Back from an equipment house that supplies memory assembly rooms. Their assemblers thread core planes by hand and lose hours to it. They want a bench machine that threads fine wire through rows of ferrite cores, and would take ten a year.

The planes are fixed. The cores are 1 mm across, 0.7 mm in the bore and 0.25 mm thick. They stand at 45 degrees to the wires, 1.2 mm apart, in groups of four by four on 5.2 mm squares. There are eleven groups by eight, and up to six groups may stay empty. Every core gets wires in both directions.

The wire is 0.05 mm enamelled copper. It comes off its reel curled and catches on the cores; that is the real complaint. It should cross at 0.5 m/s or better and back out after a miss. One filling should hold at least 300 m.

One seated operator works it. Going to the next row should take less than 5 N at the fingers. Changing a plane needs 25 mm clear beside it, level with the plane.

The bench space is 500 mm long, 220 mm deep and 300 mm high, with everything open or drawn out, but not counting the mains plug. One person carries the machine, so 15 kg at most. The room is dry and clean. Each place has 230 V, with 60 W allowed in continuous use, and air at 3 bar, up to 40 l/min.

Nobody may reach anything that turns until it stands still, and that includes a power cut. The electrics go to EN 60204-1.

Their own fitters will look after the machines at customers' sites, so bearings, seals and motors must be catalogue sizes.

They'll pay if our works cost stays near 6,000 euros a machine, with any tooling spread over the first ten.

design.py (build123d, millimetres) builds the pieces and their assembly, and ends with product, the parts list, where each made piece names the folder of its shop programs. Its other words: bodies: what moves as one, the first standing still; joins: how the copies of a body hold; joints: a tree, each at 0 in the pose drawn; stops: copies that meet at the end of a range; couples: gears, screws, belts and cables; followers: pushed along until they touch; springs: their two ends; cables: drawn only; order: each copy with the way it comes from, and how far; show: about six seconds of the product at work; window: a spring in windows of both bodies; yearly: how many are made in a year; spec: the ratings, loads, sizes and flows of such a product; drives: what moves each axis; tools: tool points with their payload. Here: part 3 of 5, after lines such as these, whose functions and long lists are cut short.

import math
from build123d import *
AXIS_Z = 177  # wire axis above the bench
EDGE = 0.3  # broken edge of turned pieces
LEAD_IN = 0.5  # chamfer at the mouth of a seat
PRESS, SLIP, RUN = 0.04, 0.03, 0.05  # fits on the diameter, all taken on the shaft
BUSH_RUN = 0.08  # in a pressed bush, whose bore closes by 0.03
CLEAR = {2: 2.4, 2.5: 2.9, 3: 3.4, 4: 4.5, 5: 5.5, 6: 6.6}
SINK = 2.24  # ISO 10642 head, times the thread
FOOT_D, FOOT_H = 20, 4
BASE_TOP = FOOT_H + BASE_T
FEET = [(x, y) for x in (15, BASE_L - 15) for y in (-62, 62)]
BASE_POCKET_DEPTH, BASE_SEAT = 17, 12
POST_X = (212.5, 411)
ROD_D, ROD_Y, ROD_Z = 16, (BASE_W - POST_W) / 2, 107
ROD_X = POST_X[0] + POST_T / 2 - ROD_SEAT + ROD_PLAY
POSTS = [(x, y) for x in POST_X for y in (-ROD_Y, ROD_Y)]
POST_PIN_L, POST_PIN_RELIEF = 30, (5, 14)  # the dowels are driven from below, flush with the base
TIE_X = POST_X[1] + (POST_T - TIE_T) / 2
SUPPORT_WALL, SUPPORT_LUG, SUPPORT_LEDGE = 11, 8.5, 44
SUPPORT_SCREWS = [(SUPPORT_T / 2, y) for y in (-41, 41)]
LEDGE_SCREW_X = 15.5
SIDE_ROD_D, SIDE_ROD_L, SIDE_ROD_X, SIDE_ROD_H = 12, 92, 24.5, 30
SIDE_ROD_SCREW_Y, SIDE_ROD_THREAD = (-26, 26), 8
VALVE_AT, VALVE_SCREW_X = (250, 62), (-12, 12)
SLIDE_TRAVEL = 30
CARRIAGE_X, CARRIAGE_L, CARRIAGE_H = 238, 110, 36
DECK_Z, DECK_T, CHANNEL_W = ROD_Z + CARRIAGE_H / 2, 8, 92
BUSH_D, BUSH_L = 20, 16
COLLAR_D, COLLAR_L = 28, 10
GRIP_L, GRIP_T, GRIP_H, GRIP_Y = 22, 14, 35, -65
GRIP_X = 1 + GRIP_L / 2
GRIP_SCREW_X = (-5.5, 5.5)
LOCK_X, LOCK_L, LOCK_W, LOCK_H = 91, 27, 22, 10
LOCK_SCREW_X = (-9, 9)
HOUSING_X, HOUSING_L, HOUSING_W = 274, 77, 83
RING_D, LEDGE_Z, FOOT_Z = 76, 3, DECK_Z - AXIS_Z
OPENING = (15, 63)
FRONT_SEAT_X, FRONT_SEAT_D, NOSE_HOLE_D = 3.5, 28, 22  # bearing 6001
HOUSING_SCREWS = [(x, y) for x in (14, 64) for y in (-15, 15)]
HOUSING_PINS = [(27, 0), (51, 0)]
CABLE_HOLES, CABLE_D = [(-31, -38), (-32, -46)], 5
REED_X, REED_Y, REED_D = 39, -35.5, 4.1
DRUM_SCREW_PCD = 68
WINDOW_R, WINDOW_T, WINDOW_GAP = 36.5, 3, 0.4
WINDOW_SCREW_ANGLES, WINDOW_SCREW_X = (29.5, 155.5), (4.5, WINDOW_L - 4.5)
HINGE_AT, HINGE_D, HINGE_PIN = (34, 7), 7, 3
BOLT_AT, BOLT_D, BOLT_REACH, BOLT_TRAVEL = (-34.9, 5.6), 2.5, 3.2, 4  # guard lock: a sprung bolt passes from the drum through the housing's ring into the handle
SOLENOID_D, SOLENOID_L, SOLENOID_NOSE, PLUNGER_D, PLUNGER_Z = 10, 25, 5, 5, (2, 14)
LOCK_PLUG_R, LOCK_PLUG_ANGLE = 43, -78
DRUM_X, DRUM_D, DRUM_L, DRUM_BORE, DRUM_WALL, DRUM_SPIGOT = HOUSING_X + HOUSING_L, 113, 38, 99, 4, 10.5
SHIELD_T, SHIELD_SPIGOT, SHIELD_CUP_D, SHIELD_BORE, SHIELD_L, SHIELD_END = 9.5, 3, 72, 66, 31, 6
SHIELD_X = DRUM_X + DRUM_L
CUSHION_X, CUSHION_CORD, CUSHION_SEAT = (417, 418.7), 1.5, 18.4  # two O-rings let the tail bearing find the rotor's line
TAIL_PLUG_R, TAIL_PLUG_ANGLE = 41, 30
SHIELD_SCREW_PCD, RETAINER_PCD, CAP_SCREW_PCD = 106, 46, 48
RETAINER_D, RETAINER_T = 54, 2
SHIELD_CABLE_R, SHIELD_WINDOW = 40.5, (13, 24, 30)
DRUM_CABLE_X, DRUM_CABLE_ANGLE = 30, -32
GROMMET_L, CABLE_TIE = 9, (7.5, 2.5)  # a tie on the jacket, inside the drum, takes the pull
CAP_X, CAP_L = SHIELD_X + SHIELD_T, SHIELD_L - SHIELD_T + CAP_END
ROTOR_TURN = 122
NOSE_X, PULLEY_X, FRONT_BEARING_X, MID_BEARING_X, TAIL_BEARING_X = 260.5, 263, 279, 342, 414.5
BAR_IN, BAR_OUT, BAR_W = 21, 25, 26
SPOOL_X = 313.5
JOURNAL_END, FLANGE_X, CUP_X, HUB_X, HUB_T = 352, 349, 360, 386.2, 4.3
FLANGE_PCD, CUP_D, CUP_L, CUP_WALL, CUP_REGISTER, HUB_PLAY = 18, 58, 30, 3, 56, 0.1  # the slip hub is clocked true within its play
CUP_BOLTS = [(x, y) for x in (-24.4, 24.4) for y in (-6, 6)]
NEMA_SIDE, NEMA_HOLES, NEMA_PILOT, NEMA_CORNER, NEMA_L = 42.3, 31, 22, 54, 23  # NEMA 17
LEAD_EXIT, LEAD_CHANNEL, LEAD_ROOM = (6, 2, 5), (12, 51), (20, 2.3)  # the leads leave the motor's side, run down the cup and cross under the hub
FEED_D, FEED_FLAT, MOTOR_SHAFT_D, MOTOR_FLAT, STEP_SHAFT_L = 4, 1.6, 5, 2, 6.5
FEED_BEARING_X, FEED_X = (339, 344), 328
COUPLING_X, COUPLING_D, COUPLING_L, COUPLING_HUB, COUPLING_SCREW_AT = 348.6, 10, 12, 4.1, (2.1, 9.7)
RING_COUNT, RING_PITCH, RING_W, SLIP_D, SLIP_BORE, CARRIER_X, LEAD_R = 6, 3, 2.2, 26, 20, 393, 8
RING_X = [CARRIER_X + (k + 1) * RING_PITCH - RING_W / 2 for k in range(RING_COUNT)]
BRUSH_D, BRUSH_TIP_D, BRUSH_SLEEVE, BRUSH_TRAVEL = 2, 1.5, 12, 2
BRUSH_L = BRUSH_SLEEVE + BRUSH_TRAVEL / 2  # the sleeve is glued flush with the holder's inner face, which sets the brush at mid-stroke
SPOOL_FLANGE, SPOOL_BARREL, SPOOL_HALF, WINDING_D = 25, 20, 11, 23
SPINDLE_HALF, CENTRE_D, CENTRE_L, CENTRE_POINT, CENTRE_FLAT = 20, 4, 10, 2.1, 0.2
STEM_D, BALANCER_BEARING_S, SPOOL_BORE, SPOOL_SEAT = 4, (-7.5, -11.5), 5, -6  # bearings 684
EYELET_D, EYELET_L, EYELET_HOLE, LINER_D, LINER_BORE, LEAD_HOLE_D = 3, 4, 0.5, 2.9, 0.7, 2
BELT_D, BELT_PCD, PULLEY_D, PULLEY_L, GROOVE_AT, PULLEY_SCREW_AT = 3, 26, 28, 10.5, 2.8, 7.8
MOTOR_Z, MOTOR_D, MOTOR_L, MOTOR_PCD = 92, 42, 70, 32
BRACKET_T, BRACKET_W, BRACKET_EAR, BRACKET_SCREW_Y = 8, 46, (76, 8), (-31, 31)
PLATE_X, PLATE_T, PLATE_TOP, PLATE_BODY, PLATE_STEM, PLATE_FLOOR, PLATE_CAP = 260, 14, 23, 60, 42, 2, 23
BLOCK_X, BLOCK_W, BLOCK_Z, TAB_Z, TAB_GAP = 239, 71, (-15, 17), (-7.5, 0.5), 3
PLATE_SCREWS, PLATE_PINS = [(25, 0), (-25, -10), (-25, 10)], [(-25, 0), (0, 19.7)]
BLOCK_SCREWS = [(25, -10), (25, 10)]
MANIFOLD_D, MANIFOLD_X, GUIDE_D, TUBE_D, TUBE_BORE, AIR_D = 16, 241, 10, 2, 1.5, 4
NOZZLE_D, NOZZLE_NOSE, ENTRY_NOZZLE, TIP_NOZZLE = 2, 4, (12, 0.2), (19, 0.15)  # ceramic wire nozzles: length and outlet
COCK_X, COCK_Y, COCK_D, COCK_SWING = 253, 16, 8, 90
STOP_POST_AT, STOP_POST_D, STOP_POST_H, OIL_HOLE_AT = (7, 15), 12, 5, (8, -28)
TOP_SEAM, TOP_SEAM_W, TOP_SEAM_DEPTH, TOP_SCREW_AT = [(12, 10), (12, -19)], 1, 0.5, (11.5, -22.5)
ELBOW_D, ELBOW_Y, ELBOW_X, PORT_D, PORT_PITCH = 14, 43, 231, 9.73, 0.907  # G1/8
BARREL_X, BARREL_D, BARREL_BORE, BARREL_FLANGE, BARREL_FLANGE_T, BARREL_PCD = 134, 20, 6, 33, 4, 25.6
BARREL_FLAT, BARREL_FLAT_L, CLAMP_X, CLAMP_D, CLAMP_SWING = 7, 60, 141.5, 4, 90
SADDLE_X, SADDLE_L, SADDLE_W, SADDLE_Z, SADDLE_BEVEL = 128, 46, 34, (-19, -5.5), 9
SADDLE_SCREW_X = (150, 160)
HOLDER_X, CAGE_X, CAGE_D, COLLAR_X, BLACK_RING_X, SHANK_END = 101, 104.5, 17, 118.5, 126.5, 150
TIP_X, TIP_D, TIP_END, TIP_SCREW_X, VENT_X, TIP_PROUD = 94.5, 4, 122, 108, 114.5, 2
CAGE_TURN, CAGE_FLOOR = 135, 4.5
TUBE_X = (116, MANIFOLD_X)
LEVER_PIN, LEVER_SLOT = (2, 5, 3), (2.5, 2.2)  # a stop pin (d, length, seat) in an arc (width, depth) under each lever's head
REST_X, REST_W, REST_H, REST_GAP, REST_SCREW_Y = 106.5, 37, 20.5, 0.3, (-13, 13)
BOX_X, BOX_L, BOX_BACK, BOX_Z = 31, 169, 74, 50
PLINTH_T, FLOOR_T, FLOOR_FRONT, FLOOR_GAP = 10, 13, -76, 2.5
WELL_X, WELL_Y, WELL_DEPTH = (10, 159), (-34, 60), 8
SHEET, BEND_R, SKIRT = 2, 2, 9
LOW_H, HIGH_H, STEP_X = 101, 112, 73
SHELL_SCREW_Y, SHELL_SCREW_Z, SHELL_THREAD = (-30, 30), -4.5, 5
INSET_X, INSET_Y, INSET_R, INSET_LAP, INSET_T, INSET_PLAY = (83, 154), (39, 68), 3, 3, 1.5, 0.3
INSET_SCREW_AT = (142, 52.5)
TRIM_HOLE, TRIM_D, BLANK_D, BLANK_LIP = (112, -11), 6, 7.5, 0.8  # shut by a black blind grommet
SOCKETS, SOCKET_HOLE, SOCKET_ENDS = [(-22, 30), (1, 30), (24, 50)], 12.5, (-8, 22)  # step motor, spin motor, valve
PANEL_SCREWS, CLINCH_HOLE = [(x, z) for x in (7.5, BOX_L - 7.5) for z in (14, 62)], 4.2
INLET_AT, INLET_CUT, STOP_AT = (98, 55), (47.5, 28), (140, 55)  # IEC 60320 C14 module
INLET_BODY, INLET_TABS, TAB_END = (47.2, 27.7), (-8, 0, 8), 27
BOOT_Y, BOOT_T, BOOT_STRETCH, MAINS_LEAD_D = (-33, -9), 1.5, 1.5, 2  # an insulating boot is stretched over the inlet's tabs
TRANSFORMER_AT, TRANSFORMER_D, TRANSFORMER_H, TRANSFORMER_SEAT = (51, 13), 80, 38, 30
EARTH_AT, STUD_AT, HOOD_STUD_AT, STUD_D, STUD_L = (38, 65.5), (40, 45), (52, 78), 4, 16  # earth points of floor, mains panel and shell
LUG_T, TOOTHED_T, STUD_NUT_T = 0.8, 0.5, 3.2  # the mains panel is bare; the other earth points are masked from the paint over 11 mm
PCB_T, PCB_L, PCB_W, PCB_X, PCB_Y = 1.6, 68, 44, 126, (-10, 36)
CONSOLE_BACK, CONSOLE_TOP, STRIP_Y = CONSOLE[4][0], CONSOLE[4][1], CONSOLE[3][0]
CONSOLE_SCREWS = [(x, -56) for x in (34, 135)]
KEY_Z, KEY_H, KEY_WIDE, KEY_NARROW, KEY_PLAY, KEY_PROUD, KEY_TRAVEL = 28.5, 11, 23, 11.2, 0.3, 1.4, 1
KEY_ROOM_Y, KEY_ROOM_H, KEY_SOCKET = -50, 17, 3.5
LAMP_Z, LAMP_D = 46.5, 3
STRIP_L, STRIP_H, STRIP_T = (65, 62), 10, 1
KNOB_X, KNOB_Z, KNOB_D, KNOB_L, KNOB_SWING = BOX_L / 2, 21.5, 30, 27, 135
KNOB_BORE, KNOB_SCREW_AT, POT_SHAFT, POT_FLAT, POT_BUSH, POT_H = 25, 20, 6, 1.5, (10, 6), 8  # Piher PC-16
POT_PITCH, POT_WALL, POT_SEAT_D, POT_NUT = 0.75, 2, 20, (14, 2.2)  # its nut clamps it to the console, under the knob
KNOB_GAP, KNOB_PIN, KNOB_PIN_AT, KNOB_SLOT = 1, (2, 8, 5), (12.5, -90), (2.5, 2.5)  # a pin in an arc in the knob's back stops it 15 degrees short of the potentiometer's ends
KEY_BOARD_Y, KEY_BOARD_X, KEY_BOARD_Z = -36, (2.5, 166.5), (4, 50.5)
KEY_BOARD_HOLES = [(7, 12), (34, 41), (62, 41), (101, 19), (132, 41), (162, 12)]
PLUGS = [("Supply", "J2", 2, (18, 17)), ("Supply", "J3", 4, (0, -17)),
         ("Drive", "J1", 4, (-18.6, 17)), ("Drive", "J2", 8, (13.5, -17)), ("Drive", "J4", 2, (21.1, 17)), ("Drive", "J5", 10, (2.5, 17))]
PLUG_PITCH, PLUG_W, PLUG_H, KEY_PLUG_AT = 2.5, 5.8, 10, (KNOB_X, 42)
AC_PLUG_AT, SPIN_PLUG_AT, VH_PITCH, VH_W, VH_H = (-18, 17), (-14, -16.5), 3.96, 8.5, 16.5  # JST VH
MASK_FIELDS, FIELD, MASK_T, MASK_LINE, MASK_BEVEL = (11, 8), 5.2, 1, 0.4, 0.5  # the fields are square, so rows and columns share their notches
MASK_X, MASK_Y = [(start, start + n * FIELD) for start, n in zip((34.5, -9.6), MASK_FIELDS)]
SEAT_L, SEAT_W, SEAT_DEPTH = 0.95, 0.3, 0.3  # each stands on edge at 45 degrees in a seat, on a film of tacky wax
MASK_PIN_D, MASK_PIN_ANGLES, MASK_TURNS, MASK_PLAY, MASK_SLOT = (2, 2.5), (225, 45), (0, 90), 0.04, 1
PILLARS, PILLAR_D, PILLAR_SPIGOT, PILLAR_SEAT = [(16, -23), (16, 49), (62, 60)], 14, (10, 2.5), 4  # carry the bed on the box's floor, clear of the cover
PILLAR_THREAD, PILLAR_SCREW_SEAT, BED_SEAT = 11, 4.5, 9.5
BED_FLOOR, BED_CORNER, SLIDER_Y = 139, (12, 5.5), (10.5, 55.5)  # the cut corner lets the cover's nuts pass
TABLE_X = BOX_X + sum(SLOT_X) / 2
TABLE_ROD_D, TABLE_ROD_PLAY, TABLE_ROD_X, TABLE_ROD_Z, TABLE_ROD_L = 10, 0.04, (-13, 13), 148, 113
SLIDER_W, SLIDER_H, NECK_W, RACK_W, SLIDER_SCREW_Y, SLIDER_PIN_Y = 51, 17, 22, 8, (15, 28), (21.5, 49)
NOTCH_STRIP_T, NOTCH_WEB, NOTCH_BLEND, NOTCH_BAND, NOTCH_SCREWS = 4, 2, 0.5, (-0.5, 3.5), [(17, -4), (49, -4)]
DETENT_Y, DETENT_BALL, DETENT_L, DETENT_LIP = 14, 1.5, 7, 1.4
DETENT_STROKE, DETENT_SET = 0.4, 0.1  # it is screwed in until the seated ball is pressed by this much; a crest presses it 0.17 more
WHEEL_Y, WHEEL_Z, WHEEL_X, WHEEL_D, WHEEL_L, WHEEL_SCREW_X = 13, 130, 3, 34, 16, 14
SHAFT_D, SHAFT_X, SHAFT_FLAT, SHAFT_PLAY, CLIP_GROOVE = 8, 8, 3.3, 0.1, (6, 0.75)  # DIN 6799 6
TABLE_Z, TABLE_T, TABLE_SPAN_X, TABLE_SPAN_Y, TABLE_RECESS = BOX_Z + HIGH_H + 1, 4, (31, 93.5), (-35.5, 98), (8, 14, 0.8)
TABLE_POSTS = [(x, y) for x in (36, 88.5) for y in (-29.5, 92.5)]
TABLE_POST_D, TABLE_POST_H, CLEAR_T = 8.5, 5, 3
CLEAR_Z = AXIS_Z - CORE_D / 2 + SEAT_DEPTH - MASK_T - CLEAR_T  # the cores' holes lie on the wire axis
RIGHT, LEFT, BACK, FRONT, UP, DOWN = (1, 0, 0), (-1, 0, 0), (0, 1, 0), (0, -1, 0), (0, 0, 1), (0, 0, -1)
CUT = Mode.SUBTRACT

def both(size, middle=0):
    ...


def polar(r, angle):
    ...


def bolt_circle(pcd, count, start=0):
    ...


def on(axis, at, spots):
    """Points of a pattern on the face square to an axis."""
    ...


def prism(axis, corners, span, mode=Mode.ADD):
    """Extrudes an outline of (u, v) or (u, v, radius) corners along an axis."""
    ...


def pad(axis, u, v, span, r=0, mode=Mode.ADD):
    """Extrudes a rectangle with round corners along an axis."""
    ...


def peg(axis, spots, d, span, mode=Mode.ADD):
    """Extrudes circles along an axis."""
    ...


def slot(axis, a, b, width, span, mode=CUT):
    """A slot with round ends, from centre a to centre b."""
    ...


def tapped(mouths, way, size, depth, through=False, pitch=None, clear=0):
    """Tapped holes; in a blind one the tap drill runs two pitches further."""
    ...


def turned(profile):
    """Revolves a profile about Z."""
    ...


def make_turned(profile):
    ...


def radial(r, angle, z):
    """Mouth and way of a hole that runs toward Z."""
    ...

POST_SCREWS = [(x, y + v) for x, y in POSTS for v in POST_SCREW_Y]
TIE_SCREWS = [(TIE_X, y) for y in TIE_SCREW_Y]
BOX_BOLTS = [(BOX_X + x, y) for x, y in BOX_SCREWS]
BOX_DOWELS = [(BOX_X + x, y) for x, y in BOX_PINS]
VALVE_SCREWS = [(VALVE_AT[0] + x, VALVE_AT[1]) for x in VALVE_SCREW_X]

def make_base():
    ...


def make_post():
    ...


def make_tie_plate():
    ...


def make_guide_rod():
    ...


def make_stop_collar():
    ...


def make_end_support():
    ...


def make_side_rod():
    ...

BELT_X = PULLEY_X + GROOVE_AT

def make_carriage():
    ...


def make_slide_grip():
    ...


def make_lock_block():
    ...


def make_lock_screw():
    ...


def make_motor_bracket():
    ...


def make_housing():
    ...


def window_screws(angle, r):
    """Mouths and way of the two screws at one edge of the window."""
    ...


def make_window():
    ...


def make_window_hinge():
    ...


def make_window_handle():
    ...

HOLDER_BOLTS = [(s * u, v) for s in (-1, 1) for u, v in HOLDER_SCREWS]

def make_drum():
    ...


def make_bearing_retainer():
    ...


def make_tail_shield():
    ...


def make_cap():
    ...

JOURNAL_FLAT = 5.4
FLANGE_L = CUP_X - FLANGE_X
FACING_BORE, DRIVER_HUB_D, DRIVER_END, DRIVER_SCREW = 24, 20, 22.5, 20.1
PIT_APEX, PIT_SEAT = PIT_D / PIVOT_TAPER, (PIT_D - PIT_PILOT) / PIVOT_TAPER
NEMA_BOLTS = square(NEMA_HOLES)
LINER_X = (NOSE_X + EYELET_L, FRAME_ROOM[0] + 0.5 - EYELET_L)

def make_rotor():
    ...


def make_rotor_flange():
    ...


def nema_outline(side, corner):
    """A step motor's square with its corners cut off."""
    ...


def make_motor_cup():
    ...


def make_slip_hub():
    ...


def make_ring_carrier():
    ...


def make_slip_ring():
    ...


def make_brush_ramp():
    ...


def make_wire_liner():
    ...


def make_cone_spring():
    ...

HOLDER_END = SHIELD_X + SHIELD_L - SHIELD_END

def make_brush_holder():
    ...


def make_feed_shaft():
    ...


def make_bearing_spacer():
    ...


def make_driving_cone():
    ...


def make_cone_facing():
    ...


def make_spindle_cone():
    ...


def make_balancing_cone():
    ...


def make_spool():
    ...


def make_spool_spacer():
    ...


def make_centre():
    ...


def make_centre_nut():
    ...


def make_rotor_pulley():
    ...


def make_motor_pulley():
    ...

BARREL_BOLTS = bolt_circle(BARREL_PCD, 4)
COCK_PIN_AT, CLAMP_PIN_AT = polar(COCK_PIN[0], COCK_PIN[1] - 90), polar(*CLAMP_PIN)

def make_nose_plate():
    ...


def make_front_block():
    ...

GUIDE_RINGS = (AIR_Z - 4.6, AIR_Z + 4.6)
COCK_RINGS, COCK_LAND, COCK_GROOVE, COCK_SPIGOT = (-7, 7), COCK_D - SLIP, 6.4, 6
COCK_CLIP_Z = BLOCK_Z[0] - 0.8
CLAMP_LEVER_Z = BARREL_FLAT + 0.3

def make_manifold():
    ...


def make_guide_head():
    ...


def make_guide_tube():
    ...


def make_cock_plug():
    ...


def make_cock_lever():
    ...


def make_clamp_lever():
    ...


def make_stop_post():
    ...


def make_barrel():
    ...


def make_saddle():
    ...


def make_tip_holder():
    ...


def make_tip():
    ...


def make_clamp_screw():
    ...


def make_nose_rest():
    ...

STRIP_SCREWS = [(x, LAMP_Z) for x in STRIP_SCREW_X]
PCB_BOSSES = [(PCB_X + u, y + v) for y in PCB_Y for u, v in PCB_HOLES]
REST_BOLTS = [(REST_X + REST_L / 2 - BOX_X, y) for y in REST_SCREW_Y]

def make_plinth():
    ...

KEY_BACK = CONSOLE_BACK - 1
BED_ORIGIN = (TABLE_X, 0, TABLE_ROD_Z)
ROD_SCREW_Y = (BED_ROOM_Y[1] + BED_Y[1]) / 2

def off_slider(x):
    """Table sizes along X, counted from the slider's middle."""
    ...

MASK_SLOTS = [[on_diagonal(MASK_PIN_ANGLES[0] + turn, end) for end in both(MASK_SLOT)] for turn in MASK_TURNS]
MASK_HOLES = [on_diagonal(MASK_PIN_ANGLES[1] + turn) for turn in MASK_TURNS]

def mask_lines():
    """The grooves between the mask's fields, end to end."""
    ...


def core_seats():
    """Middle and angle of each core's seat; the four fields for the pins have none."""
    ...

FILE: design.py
def make_core_mask():
    with BuildPart() as mask:
        pad("Z", off_slider(MASK_X), MASK_Y, (0, MASK_T))
        chamfer(mask.edges().filter_by(Axis.X).group_by(Axis.Z)[0], MASK_BEVEL)  # for the fingernails
        for a, b in mask_lines():
            slot("Z", a, b, MASK_LINE, (MASK_T - SEAT_DEPTH, MASK_T))
        for a, b in MASK_SLOTS:
            slot("Z", a, b, MASK_PIN_D[0] + MASK_PLAY, (0, MASK_T))
        peg("Z", MASK_HOLES, MASK_PIN_D[1] + MASK_PLAY, (0, MASK_T), CUT)
        seat = Solid.make_box(SEAT_L, SEAT_W, SEAT_DEPTH, Plane((-SEAT_L / 2, -SEAT_W / 2, MASK_T - SEAT_DEPTH)))
        add([Pos(x, y) * Rot(0, 0, angle) * seat for x, y, angle in core_seats()], mode=CUT)
    return mask.part


# ---------------------------------------------------------------- bought parts
def make_screw(kind, d, length):
    """ISO 4762 cap, ISO 7380 button, ISO 7045 pan, ISO 10642 countersunk, ISO 4026 set, or slotted screws."""
    r, tip = d / 2, 0.12 * d
    key = {2: 1.5, 2.5: 2, 3: 2.5, 4: 3, 5: 4}.get(d, 4)
    pan = {2: (2, 1.6), 2.5: (2.5, 2.1), 3: (2.8, 2.4), 4: (4, 3.1)}.get(d, (d, d))
    cap = {3: 2.75, 4: 3.5, 5: 4.25}.get(d, d)
    head, socket = {
        "ISO4762": ([(r, 0), (cap, 0), (cap, 0.9 * d), (0.9 * cap, d)], key),
        "ISO7380": ([(r, 0), (0.95 * d, 0), (0.95 * d, 0.08 * d), (0.86 * d, 0.22 * d), (0.66 * d, 0.42 * d), (0.39 * d, 0.55 * d)], 0.8 * key),
        "ISO7045": ([(r, 0), (pan[0], 0), (pan[0], 0.45 * pan[1]), (0.85 * pan[0], 0.78 * pan[1]), (0.58 * pan[0], pan[1])], 0),
        "ISO10642": ([(r, -0.62 * d), (SINK * r, 0)], 0.8 * key),
        "ISO4026": ([(r, 0)], d / 2),
        "ISO4766": ([(r, -0.5), (r - 0.5, 0)], 0),
        "ISO1207": ([(r, 0), (cap, 0), (cap, 0.55 * d), (0.9 * cap, 0.65 * d)], 0),
    }[kind]
    top = head[-1][1]
    with BuildPart() as screw:
        with BuildSketch(Plane.XZ):
            Polygon((0, -length), (r - tip, -length), (r, tip - length), *head, (0, top), align=None)
        revolve(axis=Axis.Z)
        if socket:
            with BuildSketch(Plane.XY.offset(top)):
                RegularPolygon(socket / 2, 6, major_radius=False)
            extrude(amount=-0.45 * d, mode=CUT)
        elif kind == "ISO7045":
            for u, v in ((d, d / 5), (d / 5, d)):
                pad("Z", both(u), both(v), (0.4 * top, top), mode=CUT)
        else:
            pad("Z", both(3 * d), both(1.2), (top - 1.5, top), mode=CUT)
    return screw.part


def make_ring(bore, d, length, edge=0):
    return make_turned((0, [(d, length)], [(bore, length)] if bore else None, edge))


def make_washer(bore, d, t):
    with BuildPart() as washer:
        peg("Z", [(0, 0)], d, (0, t))
        peg("Z", [(0, 0)], bore, (0, t), CUT)
    return washer.part


def make_nut(d, flats, t):
    with BuildPart() as nut:
        with BuildSketch():
            RegularPolygon(flats / 2, 6, major_radius=False)
            Circle(d / 2, mode=CUT)
        extrude(amount=t)
        with BuildSketch(Plane.XZ):
            Polygon((0, 0), (flats / 2, 0), (0.6 * flats, 0.25 * t), (0.6 * flats, 0.75 * t), (flats / 2, t), (0, t), align=None)
        revolve(axis=Axis.Z, mode=Mode.INTERSECT)
    return nut.part


def make_lock_nut():
    """ISO 10511 M3, with its nylon insert."""
    with BuildPart() as nut:
        add(make_nut(3, 5.5, 2.4))
        turned((2.4, [(5.2, 4.4, 4)], [(3, 4)], 0, 0))
    return nut.part


def make_bearing(bore, d, width, outer):
    """One ring of a shielded ball bearing."""
    split_at, balls, race = bore + 0.32 * (d - bore), both(0.4 * width, width / 2), min(1.2, 0.12 * (d - bore))
    if outer:
        return make_turned((0, [(d, width)], [(split_at + race / 3, balls[0]), (split_at + race + 0.1, balls[1]), (split_at + race / 3, width)]))
    return make_turned((0, [(split_at, balls[0] + 0.02), (split_at + race, balls[1] - 0.02), (split_at, width)], [(bore, width)], 0))


def make_wave_spring(bore, d, height, t=0.3):
    """Three waves, pressed to their fitted height."""
    def section(a):
        z = t / 2 + (height - t) * (1 - math.cos(math.radians(3 * a))) / 2
        with BuildSketch(Plane((*polar((bore + d) / 4, a), z), x_dir=(*polar(1, a), 0), z_dir=(*polar(1, a + 90), 0))) as strip:
            Rectangle((d - bore) / 2, t)
        return strip.sketch

    with BuildPart() as spring:
        for start in range(0, 360, 120):
            loft([section(start + a) for a in range(0, 121, 10)])
    return spring.part


def make_o_ring(bore, cord):
    with BuildPart() as ring:
        Torus((bore + cord) / 2, cord / 2)
    return ring.part


def make_e_clip():
    with BuildPart() as clip:
        add(make_washer(6, 12, 0.7))
        prism("Z", [(0, -2.5), (7, -3), (7, 3), (0, 2.5)], (0, 0.7), CUT)
    return clip.part


def make_foot():
    return make_turned((-FOOT_H, [(16.8, FOOT_D, 0)], None))


def make_motor_shaft(front, back):
    """A 5 mm motor shaft with its flat, from the motor's face at z = 0 forward to -z."""
    with BuildPart() as shaft:
        turned((-front, [(4.98, back)], None))
        pad("Z", both(6), (MOTOR_FLAT, 3), (-front, -3), mode=CUT)
    return shaft.part


def make_step_motor():
    with BuildPart() as motor:
        prism("Z", nema_outline(NEMA_SIDE, NEMA_CORNER), (0, NEMA_L))
        pad("Z", both(LEAD_EXIT[0]), (0, NEMA_SIDE / 2 + LEAD_EXIT[1]), (NEMA_L - 2 - LEAD_EXIT[2], NEMA_L - 2))
        peg("Z", [(0, 0)], NEMA_PILOT - SLIP, (-2, 0))
        peg("Z", [(0, 0)], 5.05, (-2, NEMA_L - 3), CUT)
        peg("Z", NEMA_BOLTS, 3, (0, 4.5), CUT)
    return motor.part


def make_coupling():
    with BuildPart() as coupling:
        turned((0, [(COUPLING_D, COUPLING_L)], [(FEED_D, COUPLING_HUB), (0, COUPLING_L - COUPLING_HUB), (MOTOR_SHAFT_D, COUPLING_L)]))
        for z in COUPLING_SCREW_AT:
            tapped(*radial(COUPLING_D / 2, 90, z), 2.5, COUPLING_D / 2, through=True)
    return coupling.part


def make_eyelet():
    """A ceramic eyelet with its funnel toward the spool."""
    return make_turned((0, [(EYELET_D - RUN, EYELET_L)], [(EYELET_HOLE, 1), (EYELET_HOLE, 2.2, EYELET_L)], 0, 0))


def make_wire_nozzle(length, outlet):
    """A ceramic nozzle with a 30 degree funnel behind, and a bore that tapers to its outlet."""
    return make_turned((0, [(0.5, TUBE_BORE - RUN, TIP_PROUD), (TUBE_BORE - RUN, NOZZLE_NOSE), (NOZZLE_D, length)],
                        [(outlet, 1), (outlet, 0.5, 3), (0.5, length - 2.4), (0.5, 1.8, length)], 0, 0))


def make_detent_body():
    lip = DETENT_STROKE - DETENT_BALL / 2 + math.sqrt(DETENT_BALL ** 2 - DETENT_LIP ** 2) / 2
    with BuildPart() as body:
        turned((-DETENT_L, [(3, 0)], [(0, -DETENT_BALL), (DETENT_BALL + RUN, lip), (DETENT_LIP, 0)]))
        pad("Z", both(0.4), both(3), (-DETENT_L, 0.8 - DETENT_L), mode=CUT)
    return body.part


def make_detent_ball():
    with BuildPart() as ball:
        Sphere(DETENT_BALL / 2)
    return ball.part


def make_brush():
    return make_turned((0, [(BRUSH_TIP_D, BRUSH_L - BRUSH_SLEEVE), (BRUSH_D - RUN, BRUSH_L)], None, 0))


def make_window_lock():
    return make_turned((EDGE - DRUM_WALL, [(SOLENOID_NOSE, 0), (SOLENOID_D, SOLENOID_L)],
                        [(BOLT_D + RUN, PLUNGER_Z[0]), (PLUNGER_D + RUN, PLUNGER_Z[1] + BOLT_TRAVEL), (0, SOLENOID_L)], EDGE, 0))


def make_window_bolt():
    tip = OPENING[1] - WINDOW_GAP - BOLT_REACH - HOUSING_L - DRUM_WALL
    return make_turned((tip, [(BOLT_D - 2 * LEAD_IN, BOLT_D, tip + LEAD_IN), (BOLT_D, PLUNGER_Z[0]), (PLUNGER_D, PLUNGER_Z[1])], None, 0))


def make_blind_grommet():
    return make_turned((-SHEET - 2 * BLANK_LIP, [(TRIM_D - 1, BLANK_D, -SHEET), (TRIM_D, 0), (BLANK_D, BLANK_LIP)], None))


def make_clinch_nut():
    return make_turned((-0.9, [(CLINCH_HOLE, 0), (6.3, 1.5)], [(3, 1.5)], 0, 0))


def make_stud():
    return make_turned((0, [(STUD_D, STUD_L - 0.5), (STUD_D, STUD_D - 0.9, STUD_L)], None, 0))


def make_spin_motor():
    with BuildPart() as motor:
        turned((-2, [(NEMA_PILOT - SLIP, 0), (MOTOR_D, MOTOR_L)], [(5.05, MOTOR_L - 5), (0, MOTOR_L)], 1))
        peg("Z", bolt_circle(MOTOR_PCD, 4, 45), 3, (0, 6), CUT)
        for y in both(20):
            pad("Z", both(2.8), both(0.8, y), (MOTOR_L, MOTOR_L + 6))
    return motor.part


def make_belt():
    r, span = BELT_PCD / 2, AXIS_Z - MOTOR_Z
    with BuildPart() as belt:
        with BuildLine(Plane.YZ) as run:
            Line((r, 0), (r, span))
            CenterArc((0, span), r, 0, 180)
            Line((-r, span), (-r, 0))
            CenterArc((0, 0), r, 180, 180)
        with BuildSketch(Plane.XY):
            with Locations((0, r)):
                Circle(BELT_D / 2)
        sweep(path=run.wire())
    return belt.part


def make_elbow():
    y = ELBOW_Y - BLOCK_W / 2
    with BuildPart() as elbow:
        peg("X", [(y, 0)], ELBOW_D, (ELBOW_X - COCK_X, 6.5))
        peg("Y", [(0, 0)], 12, (0, y))
        peg("Y", [(0, 0)], PORT_D, (-5.5, 0))
        peg("Y", [(0, 0)], 5, (-6, y), CUT)
        peg("X", [(y, 0)], 6, (ELBOW_X - COCK_X, 3), CUT)
        peg("X", [(y, 0)], 11, (ELBOW_X - COCK_X, -10), CUT)
    return elbow.part


VALVE_OUTLET = (0, 25, 42)


def make_valve():
    with BuildPart() as valve:
        pad("Z", both(40), (-12, 33), (0, 30), 3)
        pad("Z", both(22), (-10, 12), (30, 52), 2)
        peg("Z", [VALVE_OUTLET[:2]], 14, (30, VALVE_OUTLET[2]))
        peg("X", [(20, 15)], 14, (20, 34))
        peg("X", [(20, 15)], 6, (24, 34), CUT)
        peg("Z", [(x, 0) for x in VALVE_SCREW_X], 4, (0, 10), CUT)
    return valve.part


def make_transformer():
    with BuildPart() as transformer:
        turned((0, [(TRANSFORMER_D, TRANSFORMER_H)], [(CLEAR[5], TRANSFORMER_SEAT), (16, TRANSFORMER_H)], 5))
    return transformer.part


def make_inlet():
    with BuildPart() as inlet:
        pad("Y", both(INLET_CUT[0] + 3), both(INLET_CUT[1] + 3), (0, 2), 2)
        pad("Y", *map(both, INLET_BODY), (-20, 0), 1.5)
        for s in (-1, 1):
            prism("Z", [(s * 23.5, -SHEET), (s * 24.3, -SHEET), (s * 23.5, -8)], both(8))
        pad("Y", (-21, -4), both(24), (-14, 2), 2, CUT)
        pad("Y", (10, 21), both(20), (2, 5), 1)
        for z in INLET_TABS:
            pad("Y", both(4.8), both(0.8, z), (-TAB_END, -20))
    return inlet.part


def make_inlet_boot():
    with BuildPart() as boot:
        pad("Y", *[both(side + 2 * BOOT_T) for side in INLET_BODY], BOOT_Y, 1.5 + BOOT_T)
        pad("Y", *[both(side - BOOT_STRETCH) for side in INLET_BODY], (BOOT_Y[0] + BOOT_T, BOOT_Y[1]), 1.5 - BOOT_STRETCH / 2, CUT)
        peg("Y", [(0, z) for z in INLET_TABS], MAINS_LEAD_D + 0.1, BOOT_Y, CUT)
    return boot.part


def make_stop_button():
    with BuildPart() as button:
        turned((-24, [(14, -10), (16, 0), (22, 6), (12, 11), (26, 19)], None, 1))
        for x in both(8):
            pad("Z", both(0.8, x), both(2.8), (-30, -24))
    return button.part


def make_socket():
    """A round panel socket with its plug."""
    with BuildPart() as socket:
        turned((SOCKET_ENDS[0], [(12, 5.5), (15, 17), (15, 9, SOCKET_ENDS[1])], None))
        add(make_nut(11, 15, 3.5))
    return socket.part


def make_key_switch():
    with BuildPart() as case:
        pad("Z", both(10), both(10), (0, 6), 1)
        peg("Z", [(0, 0)], 6.2, (2, 5), CUT)
        peg("Z", [(0, 0)], 3.7, (5, 6), CUT)
    return case.part


def make_key_stem():
    return make_turned((2 + KEY_TRAVEL, [(6, 5), (KEY_SOCKET + 0.08, KEY_BOARD_Y - KEY_BACK + 4)], None, 0))


def make_potentiometer():
    return make_turned((0, [(16, POT_H), (POT_BUSH[0], POT_H + POT_BUSH[1])], [(0, 1), (POT_SHAFT + RUN, POT_H + POT_BUSH[1])]))


def make_potentiometer_shaft():
    end = KEY_BOARD_Y - STRIP_Y + KNOB_BORE
    with BuildPart() as shaft:
        turned((1.1, [(POT_SHAFT - SLIP, end)], None))
        pad("Z", both(POT_SHAFT), (-POT_SHAFT, -POT_FLAT), (end - 12, end), mode=CUT)
    return shaft.part


def make_light_pipe():
    with BuildPart() as pipe:
        peg("Z", [(0, 0)], LAMP_D, (STRIP_Y - KEY_BOARD_Y + 2, STRIP_T))
        peg("Z", [(0, 0)], LAMP_D + PRESS, (-LAMP_D, 0))  # over its crush ribs
        with Locations((0, 0, STRIP_T)):
            Sphere(LAMP_D / 2, arc_size1=0, align=(Align.CENTER, Align.CENTER, Align.MIN))
    return pipe.part


def make_plug(ways):
    """A keyed JST XH header with its plug."""
    length = (ways + 1) * PLUG_PITCH
    with BuildPart() as plug:
        pad("Z", both(length), both(PLUG_W), (0, 7))
        pad("Z", both(length - 1.6), both(PLUG_W - 1.6), (7, PLUG_H))
        pad("Z", both(1.2), (0, PLUG_W / 2), (7, PLUG_H))
    return plug.part

def make_power_plug(ways):
    """A latching JST VH header with its plug."""
    length, width, height = ways * VH_PITCH, VH_W, VH_H
    with BuildPart() as plug:
        pad("Z", both(length), (2 - width / 2, width / 2), (0, height))
        pad("Z", both(4), both(width), (0, height - 4))
    return plug.part


def make_earth_lug():
    with BuildPart() as lug:
        peg("Z", [(0, 0)], 8, (0, LUG_T))
        pad("Z", (0, 13), both(4), (0, LUG_T))
        peg("Z", [(0, 0)], 4.3, (0, LUG_T), CUT)
    return lug.part


# ---------------------------------------------------------------- places
def seat(point, way):
    """A part's Z along a way."""
    return Plane(point, z_dir=way).location


def along(x, turn=0, y=0, z=AXIS_Z):
    """A turned piece on a line along X, its own X pointing down unless turned."""
    return Pos(x, y, z) * Rot(0, 90, 0) * Rot(0, 0, turn)


def spun(x):
    return along(x, ROTOR_TURN)


def head(x):
    return Pos(x, 0, AXIS_Z)


BASE_AT, BOX_AT, CARRIAGE_AT, BED_AT = Pos(0, 0, FOOT_H), Pos(BOX_X, 0, BOX_Z), Pos(CARRIAGE_X, 0, ROD_Z), Pos(BED_ORIGIN)
WINDOW_AT = head(HOUSING_X + OPENING[0] + WINDOW_GAP)
SPINDLE_AT = spun(SPOOL_X) * Rot(0, 90, 0)
SKIRT_Z = ROD_Z - CARRIAGE_H / 2
GRIP_AT, LOCK_AT = Pos(CARRIAGE_X + GRIP_X, GRIP_Y - 2, SKIRT_Z), Pos(CARRIAGE_X + LOCK_X, -ROD_Y, SKIRT_Z)
COCK_AT = Pos(COCK_X, COCK_Y, AXIS_Z)
KEY_BOARD_AT = BOX_AT * Pos(0, KEY_BOARD_Y + PCB_T, 0) * Rot(90, 0, 0)
BOARD_AT = {"Drive": BOX_AT * Pos(PCB_X, PCB_Y[0], 0), "Supply": BOX_AT * Pos(PCB_X, PCB_Y[1], 0)}
COLLAR_PLACES = [along(x, 0, ROD_Y, ROD_Z) for x in (CARRIAGE_X + CARRIAGE_L + SLIDE_TRAVEL, CARRIAGE_X - COLLAR_L)]
STOP_POST_PLACE = head(PLATE_X) * Pos(*STOP_POST_AT, PLATE_TOP)
MOTOR_X = HOUSING_X + BRACKET_T
DRUM_CABLE_AT = along(DRUM_X + DRUM_CABLE_X, DRUM_CABLE_ANGLE) * seat((DRUM_BORE / 2 - 1, 0, 0), RIGHT)
SOLENOID_AT = along(DRUM_X + DRUM_WALL, 0, BOLT_AT[0], AXIS_Z + BOLT_AT[1])
LOCK_PLUG_AT = along(DRUM_X + DRUM_WALL, LOCK_PLUG_ANGLE) * Pos(LOCK_PLUG_R, 0) * Rot(0, 0, 90)
HEAD_PLUG_AT = along(MOTOR_X + MOTOR_L, 90, z=MOTOR_Z - 12)
WELL_AT = BOX_AT * Pos(0, 0, -WELL_DEPTH)
TAIL_PLUG_AT = along(SHIELD_X - SHIELD_SPIGOT, TAIL_PLUG_ANGLE) * Plane((TAIL_PLUG_R, 0, 0), x_dir=BACK, z_dir=DOWN).location
KNOB_AT = BOX_AT * Pos(KNOB_X, STRIP_Y - KNOB_GAP, KNOB_Z) * Rot(90, 0, 0)
POT_SEAT_AT = BOX_AT * Pos(KNOB_X, CONSOLE_BACK - POT_WALL, KNOB_Z) * Rot(90, 0, 0)
PANEL_Y = BOX_BACK + SHEET
INLET_PLACE = BOX_AT * Pos(INLET_AT[0], PANEL_Y, INLET_AT[1])
NOTCH_STRIP_AT, CLEAR_AT = BED_AT * Pos(-SLIDER_W / 2, 0), Pos(TABLE_X, 0, CLEAR_Z)
SOCKET_PLACES = [BOX_AT * seat(p, RIGHT) for p in on("X", BOX_L, SOCKETS)]
LEVER_PIN_PLACES = [COCK_AT * Pos(*COCK_PIN_AT, BLOCK_Z[1] - LEVER_PIN[2]), head(CLAMP_X) * Pos(*CLAMP_PIN_AT, BARREL_FLAT - LEVER_PIN[2])]
# Each earth point: bare metal, toothed washer, lug, toothed washer, nut or screw. On the panel's stud the inlet's lug has a nut of its own, under the two bonds.
FLOOR_EARTH, HOOD_EARTH = BOX_AT * Pos(*EARTH_AT), BOX_AT * Pos(BOX_L - SHEET, *HOOD_STUD_AT) * Rot(0, -90, 0)
PANEL_EARTH = BOX_AT * Pos(STUD_AT[0], BOX_BACK, STUD_AT[1]) * Rot(90, 0, 0)
EARTH_POINTS, LUG_STACK = (FLOOR_EARTH, HOOD_EARTH, PANEL_EARTH), LUG_T + 2 * TOOTHED_T
BONDS_AT = PANEL_EARTH * Pos(0, 0, LUG_STACK + STUD_NUT_T)
LUG_PLACES = [*[at * Pos(0, 0, TOOTHED_T) * Rot(0, 0, a) for at, a in zip(EARTH_POINTS, (0, -90, 0))], BONDS_AT * Rot(0, 0, -90), BONDS_AT * Pos(0, 0, LUG_T) * Rot(0, 0, 120)]
TOOTHED_PLACES = [*[at * Pos(0, 0, z) for at in EARTH_POINTS for z in (0, TOOTHED_T + LUG_T)], BONDS_AT * Pos(0, 0, 2 * LUG_T)]
EARTH_NUT_PLACES = [*[at * Pos(0, 0, LUG_STACK) for at in EARTH_POINTS[1:]], BONDS_AT * Pos(0, 0, 2 * LUG_T + TOOTHED_T)]


def on_wheel(x):
    return along(x, 0, WHEEL_Y, WHEEL_Z)


def on_keys(x, z):
    return KEY_BOARD_AT * Pos(x, z, PCB_T)


def plug_places(ways):
    return [BOARD_AT[board] * Pos(*at, PCB_T) for board, _, n, at in PLUGS if n == ways]


def screws(frame, points, way):
    return [frame * seat(p, way) for p in points]


def set_screw(frame, r, angle, z):
    return [frame * seat((*polar(r, angle), z), (*polar(1, angle), 0))]


# Each screw: standard, thread, length, and the places of its copies. Set screws, and all screws on the rotor, go in with threadlocker.
SCREWS = {
    "Post screw": ("ISO4762", 5, 20, screws(BASE_AT, on("Z", BASE_SEAT, POST_SCREWS), DOWN)),
    "Tie screw": ("ISO4762", 5, 20, screws(BASE_AT, on("Z", BASE_SEAT, TIE_SCREWS), DOWN)),
    "Support screw": ("ISO4762", 5, 20, screws(BASE_AT, on("Z", BASE_SEAT, SUPPORT_SCREWS), DOWN)),
    "Box screw": ("ISO4762", 5, 30, screws(BASE_AT, on("Z", BASE_SEAT, BOX_BOLTS), DOWN)),
    "Valve screw": ("ISO4762", 4, 20, screws(BASE_AT, on("Z", BASE_SEAT, VALVE_SCREWS), DOWN)),
    "Ledge screw": ("ISO1207", 4, 50, [Pos(LEDGE_SCREW_X, 0, BASE_TOP + SUPPORT_LEDGE)]),
    "Side rod screw": ("ISO4762", 4, 20, [seat((5, y, BASE_TOP + SIDE_ROD_H), LEFT) for y in SIDE_ROD_SCREW_Y]),
    "Rod screw": ("ISO4766", 8, 10, [Pos(x, y, ROD_Z + (ROD_D - BUSH_RUN) / 2 + 10) * Rot(0, 0, 70) for x, y in POSTS]),
    "Collar screw": ("ISO4026", 5, 6, [p for at in COLLAR_PLACES for p in set_screw(at, (ROD_D - BUSH_RUN) / 2 + 6, 180, COLLAR_L / 2)]),
    "Grip screw": ("ISO4762", 3, 30, screws(GRIP_AT, [(x, -2, -25) for x in GRIP_SCREW_X], DOWN)),
    "Lock block screw": ("ISO4762", 3, 12, screws(LOCK_AT, [(x, 8 * s, 3.2 - LOCK_H) for x, s in zip(LOCK_SCREW_X, (-1, 1))], DOWN)),
    "Housing screw": ("ISO4762", 5, 16, screws(Pos(HOUSING_X, 0, DECK_Z), on("Z", 2.5 - DECK_T, HOUSING_SCREWS), DOWN)),
    "Bracket screw": ("ISO4762", 4, 14, [seat((HOUSING_X + BRACKET_T / 2, y, DECK_Z - DECK_T - BRACKET_EAR[1]), DOWN) for y in BRACKET_SCREW_Y]),
    "Spin motor screw": ("ISO4762", 3, 10, screws(Pos(HOUSING_X, 0, MOTOR_Z), on("X", 3.2, bolt_circle(MOTOR_PCD, 4, 45)), LEFT)),
    "Motor pulley screw": ("ISO4026", 3, 6, set_screw(along(PULLEY_X, 180, z=MOTOR_Z), 8, 90, PULLEY_SCREW_AT)),
    "Rotor pulley screw": ("ISO4026", 3, 5, set_screw(spun(PULLEY_X), JOURNAL_FLAT + 5, 90, PULLEY_SCREW_AT)),
    "Window screw": ("ISO7045", 2, 5, [WINDOW_AT * seat(p, (0, *polar(1, a))) for a in WINDOW_SCREW_ANGLES for p in window_screws(a, WINDOW_R)[0]]),
    "Drum screw": ("ISO10642", 4, 12, screws(along(DRUM_X), on("Z", DRUM_WALL - 0.05, bolt_circle(DRUM_SCREW_PCD, 3, 180)), UP)),
    "Retainer screw": ("ISO7045", 3, 8, screws(along(MID_BEARING_X + 7), on("Z", RETAINER_T, bolt_circle(RETAINER_PCD, 3)), UP)),
    "Shield screw": ("ISO7380", 3, 16, screws(along(SHIELD_X), on("Z", SHIELD_T, bolt_circle(SHIELD_SCREW_PCD, 3, 60)), UP)),
    "Holder screw": ("ISO10642", 3, 12, screws(along(SHIELD_X), on("Z", SHIELD_L - 0.05, HOLDER_BOLTS), UP)),
    "Cap screw": ("ISO7380", 3, 8, screws(along(CAP_X), on("Z", CAP_L, bolt_circle(CAP_SCREW_PCD, 3, 90)), UP)),
    "Flange screw": ("ISO7045", 3, 10, screws(spun(FLANGE_X), on("Z", FLANGE_L - 4.5, bolt_circle(FLANGE_PCD, 3)), UP)),
    "Step motor screw": ("ISO10642", 3, 6, screws(spun(CUP_X), on("Z", 0.05, NEMA_BOLTS), DOWN)),
    "Cup screw": ("ISO7380", 3, 35, screws(spun(HUB_X), on("Z", HUB_T, CUP_BOLTS), UP)),
    "Coupling screw": ("ISO4026", 2.5, 3, [p for flat, z in zip((FEED_FLAT, MOTOR_FLAT), COUPLING_SCREW_AT) for p in set_screw(spun(COUPLING_X), flat + 3, 90, z)]),
    "Cone screw": ("ISO4026", 3, 8, set_screw(spun(SPOOL_X), FEED_FLAT + 8, 90, DRIVER_SCREW)),
    "Plate screw": ("ISO4762", 4, 16, screws(head(PLATE_X), on("X", 5, PLATE_SCREWS), LEFT)),
    "Block screw": ("ISO4762", 4, 25, screws(head(BLOCK_X), on("X", 6, BLOCK_SCREWS), LEFT)),
    "Stop post screw": ("ISO1207", 4, 10, [STOP_POST_PLACE * Pos(0, 0, STOP_POST_H) * Rot(0, 0, 60)]),
    "Top screw": ("ISO7045", 2, 4, [head(PLATE_X) * Pos(*TOP_SCREW_AT, PLATE_TOP)]),
    "Barrel screw": ("ISO7045", 2.5, 8, screws(head(BLOCK_X), on("X", -BARREL_FLANGE_T, BARREL_BOLTS), LEFT)),
    "Saddle screw": ("ISO4762", 3, 12, screws(head(0), [(x, 0, SADDLE_Z[0] + 3.2) for x in SADDLE_SCREW_X], DOWN)),
    "Tip screw": ("ISO4026", 3, 6, set_screw(along(TIP_SCREW_X, -CAGE_TURN), (TIP_D - SLIP) / 2 + 6, 0, 0)),
    "Rest screw": ("ISO4762", 4, 10, screws(BOX_AT, on("Z", LOW_H - SHEET, REST_BOLTS), DOWN)),
    "Inset screw": ("ISO7045", 2, 4, [BOX_AT * Pos(*INSET_SCREW_AT, LOW_H - SHEET + INSET_T)]),
    "Lamp strip screw": ("ISO7045", 2, 5, screws(BOX_AT, on("Y", STRIP_Y - STRIP_T, STRIP_SCREWS), FRONT)),
    "Left shell screw": ("ISO7380", 3, 6, screws(BOX_AT, [(0, y, SHELL_SCREW_Z) for y in SHELL_SCREW_Y], LEFT)),
    "Right shell screw": ("ISO7380", 3, 6, screws(BOX_AT, [(BOX_L, y, SHELL_SCREW_Z) for y in SHELL_SCREW_Y], RIGHT)),
    "Console screw": ("ISO4762", 4, 16, screws(BOX_AT, on("Z", 5 - FLOOR_T, CONSOLE_SCREWS), DOWN)),
    "Key board screw": ("ISO7045", 3, 8, screws(BOX_AT, on("Y", KEY_BOARD_Y + PCB_T, KEY_BOARD_HOLES), BACK)),
    "Board screw": ("ISO7045", 3, 8, screws(BOX_AT, on("Z", PCB_T, PCB_BOSSES), UP)),
    "Transformer screw": ("ISO4762", 5, 35, [WELL_AT * Pos(*TRANSFORMER_AT, TRANSFORMER_SEAT)]),
    "Earth screw": ("ISO7045", 4, 8, [FLOOR_EARTH * Pos(0, 0, LUG_STACK)]),
    "Panel screw": ("ISO7380", 3, 8, screws(BOX_AT, on("Y", PANEL_Y, PANEL_SCREWS), BACK)),
    "Knob screw": ("ISO4026", 3, 12, set_screw(KNOB_AT, POT_FLAT + 12, -90, KNOB_SCREW_AT)),
    "Pillar screw": ("ISO4762", 4, 16, screws(BOX_AT, on("Z", PILLAR_SCREW_SEAT - FLOOR_T, PILLARS), DOWN)),
    "Bed screw": ("ISO4762", 4, 16, screws(Pos(BOX_X, 0, 0), on("Z", BED_FLOOR - BED_SEAT, PILLARS), UP)),
    "Table rod screw": ("ISO4026", 3, 4, [BED_AT * Pos(x, ROD_SCREW_Y, (TABLE_ROD_D - SLIP) / 2 + 4) for x in TABLE_ROD_X]),
    "Notch strip screw": ("ISO7380", 3, 6, screws(NOTCH_STRIP_AT, on("X", -NOTCH_WEB, NOTCH_SCREWS), LEFT)),
    "Wheel screw": ("ISO4026", 4, 12, set_screw(on_wheel(WHEEL_SCREW_X), SHAFT_FLAT + 12, 90, 0)),
    "Frame screw": ("ISO7380", 3, 8, [Pos(TABLE_X, y, TABLE_Z + TABLE_T - TABLE_RECESS[2]) for y in SLIDER_SCREW_Y]),
    "Table screw": ("ISO7380", 4, 14, [Pos(x, y, CLEAR_Z + CLEAR_T + 0.8) for x, y in TABLE_POSTS]),
}


def copies(piece, places):
    return [place * piece for place in places]


def fitted(name):
    return copies(make_screw(*SCREWS[name][:3]), SCREWS[name][3])


if __name__ == "__main__":
    assembly = Compound(children=[
        BASE_AT * make_base(),  # Base-1
        *copies(make_foot(), [BASE_AT * Pos(x, y) for x, y in FEET]),  # Foot
        *copies(make_post(), [Pos(x, y, BASE_TOP) * Rot(0, 0, 180 * POST_X.index(x)) for x, y in POSTS]),  # Post
        *copies(make_ring(0, 4, POST_PIN_L, EDGE), [BASE_AT * Pos(x, y) for x, y in POSTS]),  # Post pin
        *copies(make_ring(0, 4, 24, EDGE), [Pos(x, y, BASE_TOP - 7) for x, y in BOX_DOWELS]),  # Box pin
        Pos(TIE_X, 0, BASE_TOP) * make_tie_plate(),  # Tie plate-1
        *copies(make_guide_rod(), [along(ROD_X, 0, y, ROD_Z) for y in (-ROD_Y, ROD_Y)]),  # Guide rod
        *copies(make_stop_collar(), COLLAR_PLACES),  # Stop collar
        Pos(0, 0, BASE_TOP) * make_end_support(),  # End support-1
        Pos(SIDE_ROD_X, 0, BASE_TOP + SIDE_ROD_H) * make_side_rod(),  # Side rod-1
        Pos(*VALVE_AT, BASE_TOP) * make_valve(),  # Air valve-1
        CARRIAGE_AT * make_carriage(),  # Carriage-1
        *copies(make_ring(ROD_D, BUSH_D + 1.25 * PRESS, BUSH_L, LEAD_IN), [along(CARRIAGE_X + x, 0, y, ROD_Z) for x in (0, CARRIAGE_L - BUSH_L) for y in (-ROD_Y, ROD_Y)]),  # Slide bush
        GRIP_AT * make_slide_grip(),  # Slide grip-1
        LOCK_AT * make_lock_block(),  # Lock block-1
        Pos(CARRIAGE_X + LOCK_X, -ROD_Y, ROD_Z - (ROD_D - BUSH_RUN) / 2) * make_lock_screw(),  # Lock screw-1
        Pos(HOUSING_X, 0, MOTOR_Z) * make_motor_bracket(),  # Motor bracket-1
        along(MOTOR_X, z=MOTOR_Z) * make_spin_motor(),  # Spin motor-1
        along(MOTOR_X, 180, z=MOTOR_Z) * make_motor_shaft(MOTOR_X - PULLEY_X, MOTOR_L - 5.1),  # Spin motor shaft-1
        along(PULLEY_X, 180, z=MOTOR_Z) * make_motor_pulley(),  # Motor pulley-1
        Pos(BELT_X, 0, MOTOR_Z) * make_belt(),  # Belt-1
        head(HOUSING_X) * make_housing(),  # Housing-1
        *copies(make_ring(0, 4, 14, EDGE), [Pos(HOUSING_X + x, y, DECK_Z - 7) for x, y in HOUSING_PINS]),  # Housing pin
        *copies(make_washer(CABLE_D + 0.1, CABLE_D + 1 - RUN, GROMMET_L), [*[along(HOUSING_X - 0.5, 0, y, AXIS_Z + z) for y, z in CABLE_HOLES], DRUM_CABLE_AT]),  # Cable grommet
        Pos(HOUSING_X + REED_X, REED_Y, AXIS_Z - 19) * make_ring(0, 3.9, 20),  # Window switch-1
        WINDOW_AT * make_window(),  # Window-1
        WINDOW_AT * make_window_hinge(),  # Window hinge-1
        WINDOW_AT * make_window_handle(),  # Window handle-1
        Pos(HOUSING_X + REED_X, REED_Y, AXIS_Z + LEDGE_Z + 0.1) * make_ring(0, 4, 2, 0.2),  # Magnet-1
        *copies(make_ring(0, HINGE_PIN, 20, EDGE), [along(HOUSING_X + x, 0, HINGE_AT[0], AXIS_Z + HINGE_AT[1]) for x in (1, HOUSING_L - 20.5)]),  # Hinge pin
        along(DRUM_X) * make_drum(),  # Drum-1
        DRUM_CABLE_AT * Pos(0, 0, -CABLE_TIE[1]) * make_washer(CABLE_D, *CABLE_TIE),  # Cable tie-1
        SOLENOID_AT * make_window_lock(),  # Window lock-1
        SOLENOID_AT * make_window_bolt(),  # Window bolt-1
        LOCK_PLUG_AT * make_plug(2),  # Lock plug-1
        HEAD_PLUG_AT * make_plug(4),  # Head plug-1
        along(MID_BEARING_X + 7) * make_bearing_retainer(),  # Bearing retainer-1
        along(SHIELD_X) * make_tail_shield(),  # Tail shield-1
        along(SHIELD_X - SHIELD_SPIGOT - 0.5, z=AXIS_Z - SHIELD_CABLE_R) * make_washer(CABLE_D + 0.1, CABLE_D + 1 - RUN, 15.5),  # Shield grommet-1
        along(CAP_X) * make_cap(),  # Cap-1
        TAIL_PLUG_AT * make_plug(RING_COUNT),  # Tail plug-1
        *copies(make_o_ring(16, CUSHION_CORD), [along(x) for x in CUSHION_X]),  # Tail cushion
        *copies(make_brush_holder(), [along(HOLDER_END, a) for a in (0, 180)]),  # Brush holder
        *copies(make_brush(), [along(x, a) * seat((SLIP_D / 2, 0, 0), RIGHT) for a in (0, 180) for x in RING_X]),  # Brush
        along(HOUSING_X + FRONT_SEAT_X) * make_wave_spring(NOSE_HOLE_D, FRONT_SEAT_D - 0.5, FRONT_BEARING_X - HOUSING_X - FRONT_SEAT_X),  # Wave spring-1
        along(FRONT_BEARING_X) * make_bearing(12, 28, 8, True),  # Front bearing outer-1
        along(FRONT_BEARING_X) * make_bearing(12, 28, 8, False),  # Front bearing inner-1
        along(MID_BEARING_X) * make_bearing(25, 37, 7, True),  # Mid bearing outer-1
        along(MID_BEARING_X) * make_bearing(25, 37, 7, False),  # Mid bearing inner-1
        along(TAIL_BEARING_X) * make_bearing(8, 16, 5, True),  # Tail bearing outer-1
        along(TAIL_BEARING_X) * make_bearing(8, 16, 5, False),  # Tail bearing inner-1
        spun(SPOOL_X) * make_rotor(),  # Rotor-1
        *copies(make_eyelet(), [spun(NOSE_X), spun(LINER_X[1])]),  # Wire eyelet
        spun(LINER_X[0]) * make_wire_liner(),  # Wire liner-1
        spun(PULLEY_X) * make_rotor_pulley(),  # Rotor pulley-1
        spun(FLANGE_X) * make_rotor_flange(),  # Rotor flange-1
        spun(CUP_X) * make_motor_cup(),  # Motor cup-1
        spun(CUP_X + CUP_WALL) * make_step_motor(),  # Step motor-1
        spun(CUP_X + CUP_WALL) * make_motor_shaft(STEP_SHAFT_L, NEMA_L - 3.1),  # Step motor shaft-1
        spun(HUB_X) * make_slip_hub(),  # Slip hub-1
        *copies(make_washer(1, LEAD_HOLE_D - RUN, 4), [spun(HUB_X + LEAD_ROOM[1]) * Pos(*at) for at in bolt_circle(2 * LEAD_R, RING_COUNT)]),  # Lead grommet
        *copies(make_ring_carrier(), [spun(CARRIER_X + k * RING_PITCH) for k in range(RING_COUNT)]),  # Ring carrier
        *copies(make_slip_ring(), [spun(x - RING_W / 2) for x in RING_X]),  # Slip ring
        spun(CARRIER_X + RING_COUNT * RING_PITCH) * make_brush_ramp(),  # Brush ramp-1
        *copies(make_bearing(4, 9, 4, True), [spun(x) for x in FEED_BEARING_X]),  # Feed bearing outer
        *copies(make_bearing(4, 9, 4, False), [spun(x) for x in FEED_BEARING_X]),  # Feed bearing inner
        spun(FEED_BEARING_X[0] + 4) * make_bearing_spacer(),  # Bearing spacer-1
        spun(FEED_X) * make_feed_shaft(),  # Feed shaft-1
        spun(COUPLING_X) * make_coupling(),  # Coupling-1
        spun(SPOOL_X + DRIVER_END) * make_cone_spring(),  # Cone spring-1
        spun(SPOOL_X) * make_driving_cone(),  # Driving cone-1
        spun(SPOOL_X) * make_cone_facing(),  # Cone facing-1
        SPINDLE_AT * make_spindle_cone(),  # Spindle cone-1
        SPINDLE_AT * make_spool(),  # Spool-1
        SPINDLE_AT * Pos(0, 0, 2 - SPOOL_HALF) * make_washer(SPOOL_BARREL, WINDING_D, 2 * SPOOL_HALF - 4),  # Wire winding-1
        SPINDLE_AT * seat((0, 0, SPOOL_SEAT), DOWN) * make_spool_spacer(),  # Spool spacer-1
        SPINDLE_AT * make_balancing_cone(),  # Balancing cone-1
        *copies(make_bearing(4, 9, 4, True), [SPINDLE_AT * Pos(0, 0, s - 4) for s in BALANCER_BEARING_S]),  # Balancer bearing outer
        *copies(make_bearing(4, 9, 4, False), [SPINDLE_AT * Pos(0, 0, s - 4) for s in BALANCER_BEARING_S]),  # Balancer bearing inner
        SPINDLE_AT * seat((0, 0, BALANCER_BEARING_S[1] - 4), DOWN) * make_lock_nut(),  # Spindle nut-1
        *copies(make_centre(), [SPINDLE_AT * Rot(a, 0, 0) * Pos(0, 0, SPINDLE_HALF - PIT_APEX + 0.03) for a in (0, 180)]),  # Centre
        *copies(make_centre_nut(), [SPINDLE_AT * Rot(a, 0, 0) * Pos(0, 0, BAR_OUT) for a in (0, 180)]),  # Centre nut
        head(PLATE_X) * make_nose_plate(),  # Nose plate-1
        *copies(make_ring(0, 3, 10, EDGE), [along(HOUSING_X - 5, 0, y, AXIS_Z + z) for y, z in PLATE_PINS]),  # Plate pin
        STOP_POST_PLACE * make_stop_post(),  # Stop post-1
        head(BLOCK_X) * make_front_block(),  # Front block-1
        along(MANIFOLD_X) * make_manifold(),  # Manifold-1
        along(MANIFOLD_X) * make_guide_head(),  # Guide head-1
        along(PLATE_X - ENTRY_NOZZLE[0]) * make_wire_nozzle(*ENTRY_NOZZLE),  # Entry nozzle-1
        along(MANIFOLD_X + GUIDE_RINGS[0]) * make_o_ring(8.5, 1.5),  # Front guide seal-1
        along(MANIFOLD_X + GUIDE_RINGS[1]) * make_o_ring(7.5, 1.5),  # Rear guide seal-1
        along(TUBE_X[0]) * make_guide_tube(),  # Guide tube-1
        COCK_AT * make_cock_plug(),  # Cock plug-1
        *copies(make_o_ring(6.3, 1), [COCK_AT * Pos(0, 0, z) for z in COCK_RINGS]),  # Cock seal
        COCK_AT * Pos(0, 0, COCK_CLIP_Z + 0.03) * make_e_clip(),  # Cock clip-1
        COCK_AT * Pos(0, 0, BLOCK_Z[1] + 0.1) * Rot(0, 0, -90) * make_cock_lever(),  # Cock lever-1
        Pos(COCK_X, BLOCK_W / 2, AXIS_Z) * make_elbow(),  # Hose elbow-1
        along(BARREL_X) * make_barrel(),  # Barrel-1
        head(SADDLE_X) * make_saddle(),  # Saddle-1
        along(HOLDER_X, -CAGE_TURN) * make_tip_holder(),  # Tip holder-1
        along(BLACK_RING_X) * make_o_ring(17, 1.5),  # Grip ring-1
        along(TIP_X, -CAGE_TURN) * make_tip(),  # Tip-1
        along(TIP_X) * make_wire_nozzle(*TIP_NOZZLE),  # Tip nozzle-1
        *copies(make_ring(0, *LEVER_PIN[:2], 0.2), LEVER_PIN_PLACES),  # Lever pin
        head(CLAMP_X) * make_clamp_screw(),  # Clamp screw-1
        head(CLAMP_X) * Pos(0, 0, CLAMP_LEVER_Z) * make_clamp_lever(),  # Clamp lever-1
        Pos(REST_X, 0, BOX_Z + LOW_H) * make_nose_rest(),  # Nose rest-1
        Pos(BOX_X, 0, BASE_TOP) * make_plinth(),  # Plinth-1
